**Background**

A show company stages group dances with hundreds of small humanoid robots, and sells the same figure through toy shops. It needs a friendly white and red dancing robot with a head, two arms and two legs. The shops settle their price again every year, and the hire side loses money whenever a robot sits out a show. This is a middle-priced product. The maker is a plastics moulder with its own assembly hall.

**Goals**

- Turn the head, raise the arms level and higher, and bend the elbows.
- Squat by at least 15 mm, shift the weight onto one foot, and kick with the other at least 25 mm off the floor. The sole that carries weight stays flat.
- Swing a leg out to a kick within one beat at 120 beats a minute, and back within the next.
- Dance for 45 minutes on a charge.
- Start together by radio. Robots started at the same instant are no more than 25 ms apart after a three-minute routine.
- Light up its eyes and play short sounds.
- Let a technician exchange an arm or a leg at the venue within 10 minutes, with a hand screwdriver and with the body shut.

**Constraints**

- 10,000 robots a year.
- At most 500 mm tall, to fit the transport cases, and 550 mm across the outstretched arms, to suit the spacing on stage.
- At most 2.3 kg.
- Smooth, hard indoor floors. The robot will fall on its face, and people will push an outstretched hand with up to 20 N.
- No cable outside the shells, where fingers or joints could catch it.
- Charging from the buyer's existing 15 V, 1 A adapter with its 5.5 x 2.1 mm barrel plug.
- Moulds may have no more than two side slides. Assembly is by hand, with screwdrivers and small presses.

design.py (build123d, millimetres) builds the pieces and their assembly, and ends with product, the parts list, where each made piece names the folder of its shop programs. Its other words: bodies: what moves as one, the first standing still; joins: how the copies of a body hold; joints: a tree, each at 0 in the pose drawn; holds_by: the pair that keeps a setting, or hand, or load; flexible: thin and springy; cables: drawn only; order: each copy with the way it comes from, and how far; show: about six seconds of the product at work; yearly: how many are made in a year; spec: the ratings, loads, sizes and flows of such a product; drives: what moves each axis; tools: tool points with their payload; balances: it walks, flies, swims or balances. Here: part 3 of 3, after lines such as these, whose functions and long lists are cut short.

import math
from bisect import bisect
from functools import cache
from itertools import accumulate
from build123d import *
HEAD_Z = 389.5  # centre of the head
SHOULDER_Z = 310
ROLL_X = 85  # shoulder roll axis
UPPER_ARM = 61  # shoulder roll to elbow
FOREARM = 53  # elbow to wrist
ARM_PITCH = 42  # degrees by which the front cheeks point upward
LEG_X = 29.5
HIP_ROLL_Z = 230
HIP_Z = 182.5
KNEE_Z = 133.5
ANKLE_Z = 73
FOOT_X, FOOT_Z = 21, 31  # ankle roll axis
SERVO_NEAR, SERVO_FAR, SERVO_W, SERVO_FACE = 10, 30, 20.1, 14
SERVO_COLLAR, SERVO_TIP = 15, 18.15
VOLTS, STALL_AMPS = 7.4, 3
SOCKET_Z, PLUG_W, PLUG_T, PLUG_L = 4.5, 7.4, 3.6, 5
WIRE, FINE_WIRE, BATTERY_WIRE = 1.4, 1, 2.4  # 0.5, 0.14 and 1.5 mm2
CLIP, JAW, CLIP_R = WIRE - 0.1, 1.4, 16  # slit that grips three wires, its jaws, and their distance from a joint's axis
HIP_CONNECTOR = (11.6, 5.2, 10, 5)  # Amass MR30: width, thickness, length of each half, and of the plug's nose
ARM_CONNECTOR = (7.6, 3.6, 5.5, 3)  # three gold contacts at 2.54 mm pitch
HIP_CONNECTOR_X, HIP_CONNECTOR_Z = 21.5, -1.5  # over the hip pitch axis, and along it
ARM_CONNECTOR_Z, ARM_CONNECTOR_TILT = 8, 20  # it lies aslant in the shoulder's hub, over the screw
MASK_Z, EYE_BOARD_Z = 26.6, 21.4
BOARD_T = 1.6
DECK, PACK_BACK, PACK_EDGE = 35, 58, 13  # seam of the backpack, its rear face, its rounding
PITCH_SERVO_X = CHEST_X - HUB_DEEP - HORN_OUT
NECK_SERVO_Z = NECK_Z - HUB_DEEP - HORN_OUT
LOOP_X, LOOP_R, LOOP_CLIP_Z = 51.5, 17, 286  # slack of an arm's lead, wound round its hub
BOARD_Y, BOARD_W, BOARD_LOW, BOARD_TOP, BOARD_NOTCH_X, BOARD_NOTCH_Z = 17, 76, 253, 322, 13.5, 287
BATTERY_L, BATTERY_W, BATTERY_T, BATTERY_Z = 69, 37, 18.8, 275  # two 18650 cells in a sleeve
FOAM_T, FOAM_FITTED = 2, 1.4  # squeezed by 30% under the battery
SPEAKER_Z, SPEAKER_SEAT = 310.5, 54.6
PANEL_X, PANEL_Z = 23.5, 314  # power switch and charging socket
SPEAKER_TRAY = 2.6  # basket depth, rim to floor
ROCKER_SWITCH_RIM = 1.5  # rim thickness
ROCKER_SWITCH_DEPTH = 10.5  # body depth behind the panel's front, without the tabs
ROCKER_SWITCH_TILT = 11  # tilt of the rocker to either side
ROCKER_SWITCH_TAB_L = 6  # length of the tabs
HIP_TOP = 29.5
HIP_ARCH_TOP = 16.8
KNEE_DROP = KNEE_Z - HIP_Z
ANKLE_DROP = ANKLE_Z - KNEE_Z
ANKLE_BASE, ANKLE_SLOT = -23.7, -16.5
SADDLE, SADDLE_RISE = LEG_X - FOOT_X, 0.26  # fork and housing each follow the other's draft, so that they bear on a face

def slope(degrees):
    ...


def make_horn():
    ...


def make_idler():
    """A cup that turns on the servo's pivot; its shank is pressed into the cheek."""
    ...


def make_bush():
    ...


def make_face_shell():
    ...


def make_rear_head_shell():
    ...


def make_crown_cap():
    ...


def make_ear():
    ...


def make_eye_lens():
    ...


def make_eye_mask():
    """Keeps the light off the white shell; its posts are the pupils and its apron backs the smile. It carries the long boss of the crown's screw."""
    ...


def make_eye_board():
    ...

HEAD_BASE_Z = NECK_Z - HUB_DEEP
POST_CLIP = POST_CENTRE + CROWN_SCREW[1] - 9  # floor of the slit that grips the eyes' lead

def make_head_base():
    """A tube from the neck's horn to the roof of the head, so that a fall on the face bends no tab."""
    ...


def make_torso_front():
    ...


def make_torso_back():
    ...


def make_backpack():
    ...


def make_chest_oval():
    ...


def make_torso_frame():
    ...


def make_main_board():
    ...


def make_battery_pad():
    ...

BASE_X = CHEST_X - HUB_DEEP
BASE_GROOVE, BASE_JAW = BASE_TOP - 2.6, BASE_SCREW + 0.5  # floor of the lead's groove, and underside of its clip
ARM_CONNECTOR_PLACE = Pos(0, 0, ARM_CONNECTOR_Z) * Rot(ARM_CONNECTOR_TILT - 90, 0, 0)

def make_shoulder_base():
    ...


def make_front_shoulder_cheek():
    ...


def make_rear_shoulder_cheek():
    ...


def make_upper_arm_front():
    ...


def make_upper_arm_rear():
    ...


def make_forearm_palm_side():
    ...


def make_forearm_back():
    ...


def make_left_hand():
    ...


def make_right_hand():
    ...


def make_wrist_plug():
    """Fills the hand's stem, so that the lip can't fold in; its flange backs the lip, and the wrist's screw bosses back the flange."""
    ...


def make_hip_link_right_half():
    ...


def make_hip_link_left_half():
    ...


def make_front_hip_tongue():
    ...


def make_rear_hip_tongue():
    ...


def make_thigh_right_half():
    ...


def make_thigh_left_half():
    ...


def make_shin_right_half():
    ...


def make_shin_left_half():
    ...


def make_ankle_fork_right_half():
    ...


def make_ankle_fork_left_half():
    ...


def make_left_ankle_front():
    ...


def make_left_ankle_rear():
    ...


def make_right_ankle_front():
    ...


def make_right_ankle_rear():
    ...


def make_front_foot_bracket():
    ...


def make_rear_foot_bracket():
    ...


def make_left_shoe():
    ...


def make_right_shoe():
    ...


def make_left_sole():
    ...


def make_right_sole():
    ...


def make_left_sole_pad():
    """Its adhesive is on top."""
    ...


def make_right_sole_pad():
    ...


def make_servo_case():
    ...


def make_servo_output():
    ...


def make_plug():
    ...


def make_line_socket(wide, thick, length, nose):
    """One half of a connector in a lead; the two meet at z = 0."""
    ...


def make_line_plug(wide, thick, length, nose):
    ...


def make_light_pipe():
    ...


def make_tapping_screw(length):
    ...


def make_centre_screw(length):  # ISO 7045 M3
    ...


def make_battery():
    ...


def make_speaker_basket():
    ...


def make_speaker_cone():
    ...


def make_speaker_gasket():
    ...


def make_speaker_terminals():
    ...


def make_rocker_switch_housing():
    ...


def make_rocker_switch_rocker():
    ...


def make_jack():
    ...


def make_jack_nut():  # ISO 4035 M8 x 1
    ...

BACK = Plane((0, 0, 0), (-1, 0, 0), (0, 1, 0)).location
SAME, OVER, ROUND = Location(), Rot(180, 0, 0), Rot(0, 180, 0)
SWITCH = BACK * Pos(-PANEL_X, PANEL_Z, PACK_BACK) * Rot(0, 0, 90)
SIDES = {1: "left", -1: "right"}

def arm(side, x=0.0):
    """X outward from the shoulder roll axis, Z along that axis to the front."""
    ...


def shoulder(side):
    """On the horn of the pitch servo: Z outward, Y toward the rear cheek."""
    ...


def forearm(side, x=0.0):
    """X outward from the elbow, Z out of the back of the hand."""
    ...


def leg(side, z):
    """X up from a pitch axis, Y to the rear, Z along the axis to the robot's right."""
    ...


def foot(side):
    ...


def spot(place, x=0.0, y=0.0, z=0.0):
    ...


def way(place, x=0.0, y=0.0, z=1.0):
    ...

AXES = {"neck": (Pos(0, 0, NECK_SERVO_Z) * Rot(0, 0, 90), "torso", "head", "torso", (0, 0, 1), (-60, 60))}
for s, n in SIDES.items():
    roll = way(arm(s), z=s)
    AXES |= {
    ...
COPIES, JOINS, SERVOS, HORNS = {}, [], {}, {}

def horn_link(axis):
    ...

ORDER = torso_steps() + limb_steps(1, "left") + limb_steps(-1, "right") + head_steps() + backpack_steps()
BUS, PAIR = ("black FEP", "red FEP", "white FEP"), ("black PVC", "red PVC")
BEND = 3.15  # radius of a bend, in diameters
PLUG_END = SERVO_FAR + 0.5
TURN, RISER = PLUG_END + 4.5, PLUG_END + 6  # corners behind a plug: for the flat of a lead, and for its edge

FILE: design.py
BESIDE, COIL_LOW, CHEEK_WAY = SERVO_W / 2 + WIRE / 2, 16.3, 20  # a lead runs along a case, and winds up from its face into the cheek
SIDE_SOCKETS, SIDE_PINS = {"arm": 278.5, "leg": 263}, 16.5  # heights of the limbs' sockets, which face outward, and the place of their pins
SIDE_PLUGS = {"arm": (20.5, 4.8), "leg": (22, 2.7)}  # JST VH and Amass MR30, mated: from the pins to the plug's rear, and its wires' height over the board
TOP_SOCKETS = {"battery": (-28, 300.5), "thermistor": (19, 299.5), "switch": (-29.5, 317.5), "neck": (-19.6, 317.5), "panel": (22, 317.5)}  # upright, under the deck's window
EYES_SOCKET, EYES_PINS = 6, BOARD_NOTCH_Z - 6.3  # at the foot of the board's notch
BOARD_FACE = BOARD_Y + BOARD_T
EYE_SOCKET = (19, -12)
X, Y, Z = (1, 0, 0), (0, 1, 0), (0, 0, 1)


def along(link, place, *points):
    """Corners (x, y, z) of a lead on a link. A fourth value is the direction in which its wires lie side by side from there on."""
    return [(link, spot(place, *p[:3]), way(place, *p[3]) if p[3:] else None, None) for p in points]


def wound(place, turns):
    """Points (link, angle, radius, height) of a coil about Z, each with its heading; the wires lie side by side along Z."""
    points = []
    for before, (link, angle, r, z), after in zip([turns[0], *turns], turns, [*turns[1:], turns[-1]]):
        at, arc = place * Rot(0, 0, angle), r * math.radians(after[1] - before[1])
        points.append((link, spot(at, r, 0, z), way(at), way(at, after[2] - before[2], arc, after[3] - before[3]).normalized()))
    return points


def backward(corners):
    return [(link, point, across, heading and -heading) for link, point, across, heading in corners[::-1]]


def wire(corners, d, finish):
    """One wire round those corners."""
    ways = [(b[1] - a[1]).normalized() for a, b in zip(corners, corners[1:])]
    through = [(*corners[0][:2], ways[0])]
    for (link, corner, heading), before, after in zip(corners[1:], ways, ways[1:]):
        run = BEND * d * slope(before.get_angle(after) / 2)
        through += [(link, corner, heading or before)] if heading or run < 0.05 else [(link, corner - before * run, before), (link, corner + after * run, after)]
    through += [(*corners[-1][:2], ways[-1])]
    return {"d": d, "finish": finish, "through": [[link, list(point), list(direction)] for link, point, direction in through]}


def lead(corners, finishes=BUS, d=WIRE):
    """Loose wires side by side, one for each finish."""
    ways = [(b[1] - a[1]).normalized() for a, b in zip(corners, corners[1:])]
    across, shifts = corners[0][2], []
    for (_, _, given, heading), before, after in zip(corners, [ways[0], *ways], [*ways, ways[-1]]):
        if given:
            given *= math.copysign(1, given.dot(across))
            shifts.append(given if heading else given / min(sine for run in (before, after) if (sine := given.cross(run).length) > 0.01))
            across = given if heading else (given - after * given.dot(after)).normalized()
        else:  # carried round the corner without a twist, and mitred
            last, across = across, across - (before + after) * (across.dot(after) / (1 + before.dot(after)))
            shifts.append((last + across) / (1 + last.dot(across)))
    middle = (len(finishes) - 1) / 2
    return [wire([(link, point + shift * (k - middle) * (d + 0.05), heading) for (link, point, _, heading), shift in zip(corners, shifts)], d, finish) for k, finish in enumerate(finishes)]

def trunk(finishes, first, *others):
    """A limb's leads from plug to plug; each wire keeps its colour."""
    wires = lead(first, finishes)
    for corners in others:
        wires += [{**new, "finish": min(wires, key=lambda old: math.dist(old["through"][-1][1], new["through"][0][1]))["finish"]} for new in lead(corners)]
    return wires


def crossing(axis, side, wrap, r):
    """From a servo's plug along its case, up through the hole and loosely round the idler by wrap degrees, into the other link's cheek.
    As the joint turns, that coil opens and closes like a clock spring, between 6.6 and 11 in radius; no wire is twisted.
    It is clamped at both ends: to the case by a finger of the cradle, and in the other link by a slit."""
    place, holder, fork, y = AXES[axis][0] * OVER, AXES[axis][3], horn_link(axis), side * BESIDE
    along_case = along(holder, place, (PLUG_END, 0, SOCKET_Z, Z), (TURN, 0, SOCKET_Z), (TURN, y, SOCKET_Z, Z), (13, y, SOCKET_Z), (-1.2, y, COIL_LOW, Z))
    stations = [(holder, 0, 10), (holder, 0.25, (10 + 3 * r) / 4), (fork, 0.55, r), (fork, 0.8, r), (fork, 1, r)]
    return along_case + wound(place, [(link, side * (140 + (wrap - 50) * t), radius, COIL_LOW + 0.2 + (CHEEK_WAY - COIL_LOW - 0.2) * t * t) for link, t, radius in stations])


def arm_loom(s, n):
    """The torso's lead: board, shoulder pitch, two loose turns round the hub for 240 degrees of travel, socket. The arm's: plug, shoulder roll, elbow."""
    shoulder_link, upper = f"{n} shoulder", f"{n} upper arm"
    torso = lambda *points: along("torso", SAME, *[(s * x, *rest) for x, *rest in points])
    plug, end, low, high = PITCH_SERVO_X + SOCKET_Z, SHOULDER_Z - PLUG_END, SHOULDER_Z - TURN - 1.5, SIDE_SOCKETS["arm"]
    hub_way, cap_way, length = 3, BASE_GROOVE + WIRE / 2 + 0.1, ARM_CONNECTOR[2]
    aslant = lambda z: (0, (z - ARM_CONNECTOR_Z) / slope(ARM_CONNECTOR_TILT), z, X)  # in line with the connector
    about_hub = Plane((0, 0, SHOULDER_Z), (0, -1, 0), (s, 0, 0)).location
    turns = [("torso" if k < 6 else shoulder_link, -s * (720 + ARM_PITCH - 35) * k / 10, LOOP_R + 4.5 * (k == 10), LOOP_X + (BASE_X + hub_way - LOOP_X) * k / 10) for k in range(11)]
    loop = [(link, point, (point - Vector(point.X, 0, SHOULDER_Z)).normalized(), heading) for link, point, _, heading in wound(about_hub, turns)]
    x, y = SIDE_PINS + SIDE_PLUGS["arm"][0] + BEND * WIRE, BOARD_FACE + SIDE_PLUGS["arm"][1]
    feed = torso((SIDE_PINS, y, high, Z), (x, y, high), (x, 14, high - 3), (plug, 0, low, X), (plug, 0, end))
    to_socket = torso((plug, 0, end, X), (plug, 0, low), (plug, -LOOP_R + 2, low), (LOOP_X, -LOOP_R, low + 4, Y)) + loop
    to_socket += along(shoulder_link, shoulder(s), (0, -LOOP_R - 9, hub_way), aslant(hub_way)) + along(shoulder_link, shoulder(s) * ARM_CONNECTOR_PLACE, (0, 0, -length))
    to_roll = along(shoulder_link, shoulder(s) * ARM_CONNECTOR_PLACE, (0, 0, length, X)) + along(shoulder_link, shoulder(s), aslant(cap_way), (0, CHEEK_WAY, cap_way, Y), (0, CHEEK_WAY, ROLL_X - BASE_X - 9.5))
    to_elbow = along(upper, arm(s), (PLUG_END, 0, -SOCKET_Z, Z), (RISER, 0, -SOCKET_Z), (RISER, 0, -CHEEK_WAY), (UPPER_ARM - 10, 0, -CHEEK_WAY))
    return trunk(BUS[::-s], feed, to_socket, to_roll + backward(crossing(f"{n} shoulder roll", s, 380, 7.6)), to_elbow + backward(crossing(f"{n} elbow", s, 385, 7.7)))


def leg_loom(s, n):
    """The torso's lead: board, hip roll, plug. The leg's: socket, hip pitch, knee, ankle pitch, ankle roll; it runs down the left side of either leg."""
    high, end = SIDE_SOCKETS["leg"], HIP_ROLL_Z + PLUG_END
    plug, socket = HIP_CONNECTOR_Z + HIP_CONNECTOR[2], HIP_CONNECTOR_Z - HIP_CONNECTOR[2]
    x, y = SIDE_PINS + SIDE_PLUGS["leg"][0] + BEND * WIRE, BOARD_FACE + SIDE_PLUGS["leg"][1]
    feed = [(SIDE_PINS, y, high, Z), (x, y, high), (x, SOCKET_Z, end + 6), (LEG_X, SOCKET_Z, end + 6, Y), (LEG_X, SOCKET_Z, end)]
    to_plug = [(HIP_ROLL_Z - HIP_Z - 10, CHEEK_WAY, 0), (HIP_TOP + 1, CHEEK_WAY, 0), (HIP_TOP - 5.4, CHEEK_WAY, 0), (HIP_CONNECTOR_X + 3.2, 12.6, plug + 5.5), (HIP_CONNECTOR_X, 0, plug + 5.5), (HIP_CONNECTOR_X, 0, plug, Y)]
    to_pitch = [(HIP_CONNECTOR_X, 0, socket, Y), (HIP_CONNECTOR_X, 0, socket - 3.5, X), (HIP_ARCH_TOP - 0.5, 0, 0.7 - CHEEK_WAY), (9, 0, -CHEEK_WAY)]
    to_knee = [(-PLUG_END, 0, -SOCKET_Z, Z), (KNEE_DROP + BESIDE, 0, -SOCKET_Z), (KNEE_DROP + BESIDE, -PLUG_END, -SOCKET_Z), (KNEE_DROP + 6.4, -TURN, -SOCKET_Z), (KNEE_DROP, -TURN, -SOCKET_Z), (KNEE_DROP, -PLUG_END, -SOCKET_Z)]
    to_ankle = [(-10, 0, -CHEEK_WAY), (ANKLE_DROP + RISER, 0, -CHEEK_WAY), (ANKLE_DROP + RISER, 0, -SOCKET_Z), (ANKLE_DROP + PLUG_END, 0, -SOCKET_Z)]
    down = [(-CLIP_R - JAW, SOCKET_Z, -CHEEK_WAY, Z), (ANKLE_BASE - 2, SOCKET_Z, -CHEEK_WAY, Y)] if s > 0 else [(ANKLE_BASE + 2.5, SOCKET_Z, -CHEEK_WAY), (ANKLE_BASE + 2.5, SOCKET_Z, -6, Y), (ANKLE_BASE + 1.5, SOCKET_Z, CHEEK_WAY - 2.5)]  # in the right leg it crosses in the slot
    to_roll = along(f"{n} ankle", leg(s, ANKLE_Z), (-9.5, SOCKET_Z, -CHEEK_WAY), *down) + along(f"{n} ankle", foot(s), (s * TURN, 7.5, -SOCKET_Z), (s * TURN, 0, -SOCKET_Z), (s * PLUG_END, 0, -SOCKET_Z, Z))
    return trunk(
        BUS[::s],
        along("torso", SAME, *[(s * u, *rest) for u, *rest in feed]),
        crossing(f"{n} hip roll", -s, 380, 9) + along(f"{n} hip", leg(s, HIP_Z), *to_plug),
        along(f"{n} hip", leg(s, HIP_Z), *to_pitch) + backward(crossing(f"{n} hip pitch", -1, 385, 7.4)),
        along(f"{n} thigh", leg(s, HIP_Z), *to_knee),
        crossing(f"{n} knee", 1, 290, 10) + along(f"{n} shin", leg(s, KNEE_Z), *to_ankle),
        crossing(f"{n} ankle pitch", 1, 400, 8.1) + to_roll,
    )


def body_leads():
    """Those of the backpack are 100 long or more, so that it is laid aside while they are plugged."""
    back = lambda *points: along("torso", BACK, *points)
    rising = lambda name, top, shift=0: [(TOP_SOCKETS[name][0] + shift, TOP_SOCKETS[name][1], BOARD_FACE, X), (TOP_SOCKETS[name][0] + shift, TOP_SOCKETS[name][1], top)]
    neck_plug, neck_way, window, (u, v), eyes = NECK_SERVO_Z - SOCKET_Z, HEAD_BASE_Z + 1.7, BOARD_NOTCH_Z + 5, EYE_SOCKET, -EYES_SOCKET
    cells, pack_top, tabs, cone = DECK + FOAM_FITTED + BATTERY_T / 2, BATTERY_Z + BATTERY_W / 2, PACK_BACK - ROCKER_SWITCH_DEPTH - ROCKER_SWITCH_TAB_L, SPEAKER_SEAT - SPEAKER_TRAY - 1.3
    clip = HEAD_BASE_Z + POST_CLIP + FINE_WIRE + 0.1
    to_eyes = along("torso", SAME, (eyes, BOARD_FACE + 3, EYES_PINS, X), (eyes, BOARD_FACE + 3, window), (eyes, -17, window), (2 * eyes, -17, 320), (0, -17, 328))
    to_eyes += along("head", SAME, (0, -17, neck_way, X), (0, -5.5, neck_way), (0, -5.5, neck_way + 20, X), (0, -5.5, clip - 12, Y), (0, -5.5, clip), (0, -18, clip, Z), (u, -15, clip - 6), (u, -8, HEAD_Z + v + 7), (u, -8, HEAD_Z + v, X), (u, 1 - EYE_BOARD_Z, HEAD_Z + v, X))
    return [
        *lead(to_eyes, PAIR[::-1], FINE_WIRE),
        *lead(back(*rising("neck", 36.5), (0, neck_plug, 36.5), (0, neck_plug, PLUG_END, Y))),
        *lead(back(*rising("battery", cells), (-6, pack_top + 8.5, cells), (-6, pack_top, cells)), ("red silicone", "black silicone"), BATTERY_WIRE),
        *lead(back(*rising("thermistor", cells), (8, 299.5, cells), (8, pack_top, cells)), ("white PVC", "white PVC"), FINE_WIRE),
        *lead(back(*rising("switch", 30.5), (-29.5, 322, 37), (-15, 324, 40), (14, 324, 40), (14, 324, 48), (-12, 324, 48), (-12, PANEL_Z + 2.5, tabs + 2.4), (0.4 - PANEL_X, PANEL_Z + 2.5, tabs + 2.4, Y)), PAIR[::-1], FINE_WIRE),
        *lead(back(*rising("panel", 41.5, 2.5), (-12, 317.5, 41.5), (-12, 305, 41), (8, 305, 39.5), (PANEL_X, PANEL_Z, 39.5), (PANEL_X, PANEL_Z, PACK_BACK - 13)), PAIR, WIRE),
        *lead(back(*rising("panel", 32, -2.5), (19.5, 321, 38), (-19, 321, 45.8), (-19, 308, 45.8), (9, SPEAKER_Z, 45.8), (9, SPEAKER_Z, cone, Y)), PAIR, FINE_WIRE),
    ]


def placed(piece, shape):
    return [place * shape for name, (_, place) in COPIES.items() if name.rpartition("-")[0] == piece]


if __name__ == "__main__":
    assembly = Compound(children=[
        *placed("Face shell", make_face_shell()),  # Face shell
        *placed("Rear head shell", make_rear_head_shell()),  # Rear head shell
        *placed("Crown cap", make_crown_cap()),  # Crown cap
        *placed("Ear", make_ear()),  # Ear
        *placed("Eye lens", make_eye_lens()),  # Eye lens
        *placed("Eye mask", make_eye_mask()),  # Eye mask
        *placed("Eye board", make_eye_board()),  # Eye board
        *placed("Head base", make_head_base()),  # Head base
        *placed("Torso front", make_torso_front()),  # Torso front
        *placed("Torso back", make_torso_back()),  # Torso back
        *placed("Backpack", make_backpack()),  # Backpack
        *placed("Chest oval", make_chest_oval()),  # Chest oval
        *placed("Torso frame", make_torso_frame()),  # Torso frame
        *placed("Main board", make_main_board()),  # Main board
        *placed("Battery pad", make_battery_pad()),  # Battery pad
        *placed("Bush", make_bush()),  # Bush
        *placed("Shoulder base", make_shoulder_base()),  # Shoulder base
        *placed("Front shoulder cheek", make_front_shoulder_cheek()),  # Front shoulder cheek
        *placed("Rear shoulder cheek", make_rear_shoulder_cheek()),  # Rear shoulder cheek
        *placed("Upper arm front", make_upper_arm_front()),  # Upper arm front
        *placed("Upper arm rear", make_upper_arm_rear()),  # Upper arm rear
        *placed("Forearm palm side", make_forearm_palm_side()),  # Forearm palm side
        *placed("Forearm back", make_forearm_back()),  # Forearm back
        *placed("Left hand", make_left_hand()),  # Left hand
        *placed("Right hand", make_right_hand()),  # Right hand
        *placed("Wrist plug", make_wrist_plug()),  # Wrist plug
        *placed("Front hip tongue", make_front_hip_tongue()),  # Front hip tongue
        *placed("Rear hip tongue", make_rear_hip_tongue()),  # Rear hip tongue
        *placed("Hip link right half", make_hip_link_right_half()),  # Hip link right half
        *placed("Hip link left half", make_hip_link_left_half()),  # Hip link left half
        *placed("Thigh right half", make_thigh_right_half()),  # Thigh right half
        *placed("Thigh left half", make_thigh_left_half()),  # Thigh left half
        *placed("Shin right half", make_shin_right_half()),  # Shin right half
        *placed("Shin left half", make_shin_left_half()),  # Shin left half
        *placed("Ankle fork right half", make_ankle_fork_right_half()),  # Ankle fork right half
        *placed("Ankle fork left half", make_ankle_fork_left_half()),  # Ankle fork left half
        *placed("Left ankle front", make_left_ankle_front()),  # Left ankle front
        *placed("Left ankle rear", make_left_ankle_rear()),  # Left ankle rear
        *placed("Right ankle front", make_right_ankle_front()),  # Right ankle front
        *placed("Right ankle rear", make_right_ankle_rear()),  # Right ankle rear
        *placed("Front foot bracket", make_front_foot_bracket()),  # Front foot bracket
        *placed("Rear foot bracket", make_rear_foot_bracket()),  # Rear foot bracket
        *placed("Left shoe", make_left_shoe()),  # Left shoe
        *placed("Right shoe", make_right_shoe()),  # Right shoe
        *placed("Left sole", make_left_sole()),  # Left sole
        *placed("Right sole", make_right_sole()),  # Right sole
        *placed("Left sole pad", make_left_sole_pad()),  # Left sole pad
        *placed("Right sole pad", make_right_sole_pad()),  # Right sole pad
        *placed("Horn", make_horn()),  # Horn
        *placed("Idler", make_idler()),  # Idler
        *placed("Servo case", make_servo_case()),  # Servo case
        *placed("Servo output", make_servo_output()),  # Servo output
        *placed("Bus plug", make_plug()),  # Bus plug
        *placed("Hip socket", make_line_socket(*HIP_CONNECTOR)),  # Hip socket
        *placed("Hip plug", make_line_plug(*HIP_CONNECTOR)),  # Hip plug
        *placed("Shoulder socket", make_line_socket(*ARM_CONNECTOR)),  # Shoulder socket
        *placed("Shoulder plug", make_line_plug(*ARM_CONNECTOR)),  # Shoulder plug
        *placed("Battery", make_battery()),  # Battery
        *placed("Speaker basket", make_speaker_basket()),  # Speaker basket
        *placed("Speaker cone", make_speaker_cone()),  # Speaker cone
        *placed("Speaker gasket", make_speaker_gasket()),  # Speaker gasket
        *placed("Speaker terminals", make_speaker_terminals()),  # Speaker terminals
        *placed("Power switch", make_rocker_switch_housing()),  # Power switch
        *placed("Power rocker", make_rocker_switch_rocker()),  # Power rocker
        *placed("Charging socket", make_jack()),  # Charging socket
        *placed("Socket nut", make_jack_nut()),  # Socket nut
        *placed("Light pipe", make_light_pipe()),  # Light pipe
        *placed("Horn screw", make_centre_screw(6)),  # Horn screw
        *placed("Hub screw", make_centre_screw(10)),  # Hub screw
        *placed("Screw 6", make_tapping_screw(6)),  # Screw 6
        *placed("Screw 7", make_tapping_screw(7)),  # Screw 7
        *placed("Screw 8", make_tapping_screw(8)),  # Screw 8
        *placed("Screw 10", make_tapping_screw(10)),  # Screw 10
        *placed("Screw 12", make_tapping_screw(12)),  # Screw 12
    ])

WHITE, CREAM, RED, BLACK = "#f1f2f5 plastic", "#f2f0e8 plastic", "#c4201a plastic", "#141414 plastic"
MADE = {
    ("ABS", WHITE): ["Face shell", "Rear head shell", "Torso front", "Torso back", "Backpack", "Wrist plug", "Front shoulder cheek", "Rear shoulder cheek", "Forearm palm side", "Forearm back", "Thigh right half", "Thigh left half", "Shin right half", "Shin left half", "Left ankle front", "Left ankle rear", "Right ankle front", "Right ankle rear"],
    ("ABS", RED): ["Crown cap", "Ear", "Upper arm front", "Upper arm rear"],
    ("PC", "#2a5cff plastic"): ["Eye lens"],
    ("ABS", BLACK): ["Eye mask", "Left shoe", "Right shoe", "Left sole", "Right sole"],
    ("FR4", "green"): ["Eye board", "Main board"],
    ("PC", BLACK): ["Chest oval"],
    ("PA6-GF30", BLACK): ["Torso frame", "Horn"],
    ("PA6-GF30", WHITE): ["Shoulder base"],
    ("foam", "dark grey foam"): ["Battery pad"],
    ("acetal (POM)", WHITE): ["Bush", "Idler"],
    ("silicone", CREAM): ["Left hand", "Right hand"],
    ("PC-ABS", RED): ["Front hip tongue", "Rear hip tongue", "Hip link right half", "Hip link left half"],
    ("PC-ABS", WHITE): ["Head base", "Ankle fork right half", "Ankle fork left half"],
    ("PC-ABS", BLACK): ["Front foot bracket", "Rear foot bracket"],
    ("rubber", "black rubber"): ["Left sole pad", "Right sole pad"],
}
SERVO = f"serial bus servo 40 x 20, dual shaft, metal gears 294:1, {VOLTS} V, 1.9 N m, {STALL_AMPS} A at stall, with overload cut-out"
LOUDSPEAKER = "small loudspeaker 28 x 5, 32 ohm, 0.25 W"
ROCKER_SWITCH = "rectangular rocker switch 15 x 10.5, cut-out 13.5 x 8.5, 1-pole, 3 A"
AFTER = {  # the legs stand close: one swings in when the other has swung out, and a foot rolls in when its leg has
    joint: {"after": {f"{first} hip roll": 15}} for n, other in (("left", "right"), ("right", "left")) for joint, first in ((f"{n} hip roll", other), (f"{n} ankle roll", n))
}
LINKS = ["torso", *(moves for _, _, moves, *_ in AXES.values()), "rocker"]


def pose(left, right, neck=0):
    """Angles of one side: shoulder pitch, shoulder roll, elbow, hip roll, hip pitch, knee, ankle pitch, ankle roll."""
    return dict(zip(AXES, (neck, *left, *right)))


def sole_at(out=0, forward=0, up=0):
    """The five angles of a leg that put its sole, level, so far from where it is when the robot stands straight."""
    thigh, shin, across, down = -KNEE_DROP, -ANKLE_DROP, out - SADDLE, HIP_ROLL_Z - FOOT_Z - up
    length = math.sqrt(across**2 + down**2 - SADDLE**2)
    drop = length - (HIP_ROLL_Z - HIP_Z) - (ANKLE_Z - FOOT_Z)
    knee = math.acos((drop**2 + forward**2 - thigh**2 - shin**2) / (2 * thigh * shin))
    pitch = math.atan2(forward, drop) + math.atan2(shin * math.sin(knee), thigh + shin * math.cos(knee))
    roll = math.atan2(across, down) + math.atan2(SADDLE, length)
    return tuple(round(math.degrees(angle), 1) for angle in (roll, pitch, knee, knee - pitch, -roll))


ARM_UP, ARM_DOWN, ARM_BENT, ARM_OUT, ARM_FORWARD = (0, 45, -50), (0, -40, 45), (-60, -25, -50), (-40, 10, 15), (50, -70, -25)
SWAY, CROUCH = 30, 6  # bring the weight over one foot before the other is lifted; soles that bear weight keep their places
STRAIGHT, SQUAT = sole_at(), sole_at(up=22)
STANCE, FREE, KICK = sole_at(-SWAY, up=CROUCH), sole_at(SWAY, up=CROUCH), sole_at(SWAY + 6, 32, 34)

product = {
    "name": "Dancing humanoid robot",
    "yearly": 10000,
    "pieces": {
        **{piece: {"folder": piece.lower().replace(" ", "_"), "material": material, "finish": finish} for (material, finish), pieces in MADE.items() for piece in pieces},
        "Servo case": {"bought": SERVO, "material": "pa6, glass-filled", "finish": "dark grey plastic", "grams": 55},
        "Servo output": {"bought": SERVO, "material": "brass", "finish": "brass", "grams": 2, "threads": [{"male": False, "d": 3, "pitch": 0.5, "from": [0, 0, SERVO_TIP], "to": [0, 0, SERVO_TIP - 6]}]},
        "Bus plug": {"bought": "keyed 3-pin bus plug, 2 mm pitch, 4.5 A, crimped on its lead", "material": "pa66", "finish": "white plastic", "grams": 0.3},
        "Hip socket": {"bought": "Amass MR30-M keyed 3-pin connector, 15 A, soldered on the leg's loom", "material": "pa66", "finish": "black plastic", "grams": 1},
        "Hip plug": {"bought": "Amass MR30-FB keyed 3-pin connector, 15 A, soldered on the torso's lead", "material": "pa66", "finish": "black plastic", "grams": 1},
        "Shoulder socket": {"bought": "keyed 3-pin micro socket, 2.54 mm pitch, gold contacts, 7 A, soldered on the torso's lead", "material": "pa66", "finish": "black plastic", "grams": 0.3},
        "Shoulder plug": {"bought": "keyed 3-pin micro plug, 2.54 mm pitch, gold contacts, 7 A, soldered on the arm's loom", "material": "pa66", "finish": "black plastic", "grams": 0.3},
        "Light pipe": {"bought": "rigid light pipe 3 x 38.1, flanged, for panels", "material": "PC", "finish": "clear", "grams": 0.3},
        "Battery": {"bought": f"lithium-ion pack 2S 18650, high-rate cells, {VOLTS} V 3000 mAh, 20 A (30 A peak), with protection, balancing and thermistor", "material": "lithium-ion cells", "finish": "blue plastic", "grams": 104},
        "Speaker basket": {"bought": LOUDSPEAKER, "material": "zinc steel", "finish": "zinc steel", "grams": 5.2},
        "Speaker cone": {"bought": LOUDSPEAKER, "material": "paper or polyester film", "finish": "black", "grams": 0.16, "flexible": True},
        "Speaker gasket": {"bought": LOUDSPEAKER, "material": "grey board", "finish": "grey", "grams": 0.08},
        "Speaker terminals": {"bought": LOUDSPEAKER, "material": "epoxy board with solder pads", "finish": "green", "grams": 0.03},
        "Power switch": {"bought": ROCKER_SWITCH, "material": "pa66", "finish": "black plastic", "grams": 1.4},
        "Power rocker": {"bought": ROCKER_SWITCH, "material": "pa66", "finish": "black plastic", "grams": 0.5},
        "Charging socket": {"bought": "JACK 5.5x2.1"},
        "Socket nut": {"bought": "ISO4035 M8x1"},
        "Horn screw": {"bought": "ISO7045 M3x6"},
        "Hub screw": {"bought": "ISO7045 M3x10"},
        **{f"Screw {length}": {"bought": f"TAPPING 2x{length}"} for length in (6, 7, 8, 10, 12)},
    },
    "bodies": {link: [name for name, (on, _) in COPIES.items() if on == link] for link in LINKS},
    "joins": JOINS,
    "joints": [{"name": name, "type": "hinge", "on": on, "moves": moves, "at": list(place.position), "axis": list(axis), "range": list(span), **AFTER.get(name, {})} for name, (place, on, moves, _, axis, span) in AXES.items()]
    + [{"name": "power", "type": "hinge", "on": "torso", "moves": "rocker", "at": list(spot(SWITCH, z=ROCKER_SWITCH_RIM / 2)), "axis": list(way(SWITCH, 0, 1, 0)), "range": [0, 2 * ROCKER_SWITCH_TILT], "holds_by": ["Power switch-1", "Power rocker-1"]}],
    "drives": [{"joint": name, "by": SERVOS[name], "rated": 0.65, "peak": 1.9, "speed": 315} for name in AXES],
    "tools": [{"on": f"{n.title()} hand-1", "at": list(spot(forearm(s, FOREARM), 40, 0, -8)), "payload_kg": 0} for s, n in SIDES.items()],
    "balances": True,
    # Rails. Battery, 7.4 V, 2.5 to 3 A mean, 17.4 A with every servo at its rated torque, 30 A peak: by the XT30 plug J1 (30 A) and the 20 A blade fuse F1.
    # Past 30 A, with ten servos stalled at once, the pack's protection opens, and closes again by itself.
    # Charging, from an adapter of 15 V 1 A: from the socket by J4, the resettable fuse F2 and the blocking diode D1 to the charger U6 (8.4 V, 1 A), which reads the pack's thermistor on J2.
    # The charge lamp runs on the adapter, with the robot on or off: green for full, yellow while it charges, white if the pack is too hot or cold, cyan for a bad pack, dark for a dead adapter.
    # The controller reads the adapter on its pin 1, and doesn't dance while that is plugged in. The crystal oscillator U7 times its routines, so that robots started together stay in step.
    # Servo rail, 7.4 V: switched by Q1 and Q3, whose gates the power switch pulls down through J3; the switch so stops all drives. Logic, 3.3 V, 0.15 A: from U2.
    # Each servo has its motor driver and its potentiometer inside. Five branches of three wires (rail, ground, data from U4), each with a resettable fuse:
    # J5, J6 (JST VH, 10 A; fuse holds 4 A) to shoulder pitch, shoulder roll, elbow: 3.1 A rated, 9 A stalled;
    # J7, J8 (MR30, 15 A; fuse holds 6 A) to hip roll, hip pitch, knee, ankle pitch, ankle roll: 5.1 A rated, 15 A stalled;
    # J9 (JST XH, 3 A; fuse holds 1.5 A) to the neck: 1 A rated, 3 A stalled.
    # Each branch parts at the limb's root: at the hip in an MR30 pair (15 A; 12 A with the four servos beyond it stalled), at the shoulder in a micro pair (7 A; 6 A).
    # Trunks are 0.5 mm2 high-flex FEP wire with a tail spliced on for each servo, so a bus plug bears its own servo's 3 A and no more.
    # The eye board (7.4 V, 25 mA) hangs on J10, behind the resettable fuse F10 (holds 0.1 A), switched by Q2; the speaker on J4, driven by U5. There are no brakes or fans.
    "cables": [cable for s, n in SIDES.items() for cable in arm_loom(s, n) + leg_loom(s, n)] + body_leads(),
    "order": ORDER,
    "show": [
        {"move": {"power": 2 * ROCKER_SWITCH_TILT}, "seconds": 0.2},
        {"light": True, "seconds": 0.2},
        {"move": pose(ARM_UP + STRAIGHT, ARM_DOWN + STRAIGHT, 35), "seconds": 0.5},
        {"move": pose(ARM_DOWN + STRAIGHT, ARM_UP + STRAIGHT, -35), "seconds": 0.7},
        {"move": pose(ARM_BENT + SQUAT, ARM_BENT + SQUAT), "seconds": 0.8},
        {"move": pose(ARM_FORWARD + FREE, ARM_OUT + STANCE, -20), "seconds": 0.8},
        {"move": pose(ARM_FORWARD + KICK, ARM_OUT + STANCE, -20), "seconds": 0.45},
        {"move": pose(ARM_FORWARD + FREE, ARM_OUT + STANCE, -20), "seconds": 0.45},
        {"move": pose(ARM_OUT + STANCE, ARM_FORWARD + FREE, 20), "seconds": 0.9},
        {"move": pose(ARM_OUT + STANCE, ARM_FORWARD + KICK, 20), "seconds": 0.45},
        {"move": pose(ARM_OUT + STANCE, ARM_FORWARD + FREE, 20), "seconds": 0.45},
        {"move": pose(ARM_BENT + SQUAT, ARM_BENT + SQUAT), "seconds": 0.7},
        {"move": pose([0] * 8, [0] * 8), "seconds": 0.6},
    ],
    "spec": {"size": [496, None, 438], "grams": 2100, "volts": VOLTS, "run_hours": 0.75},
}
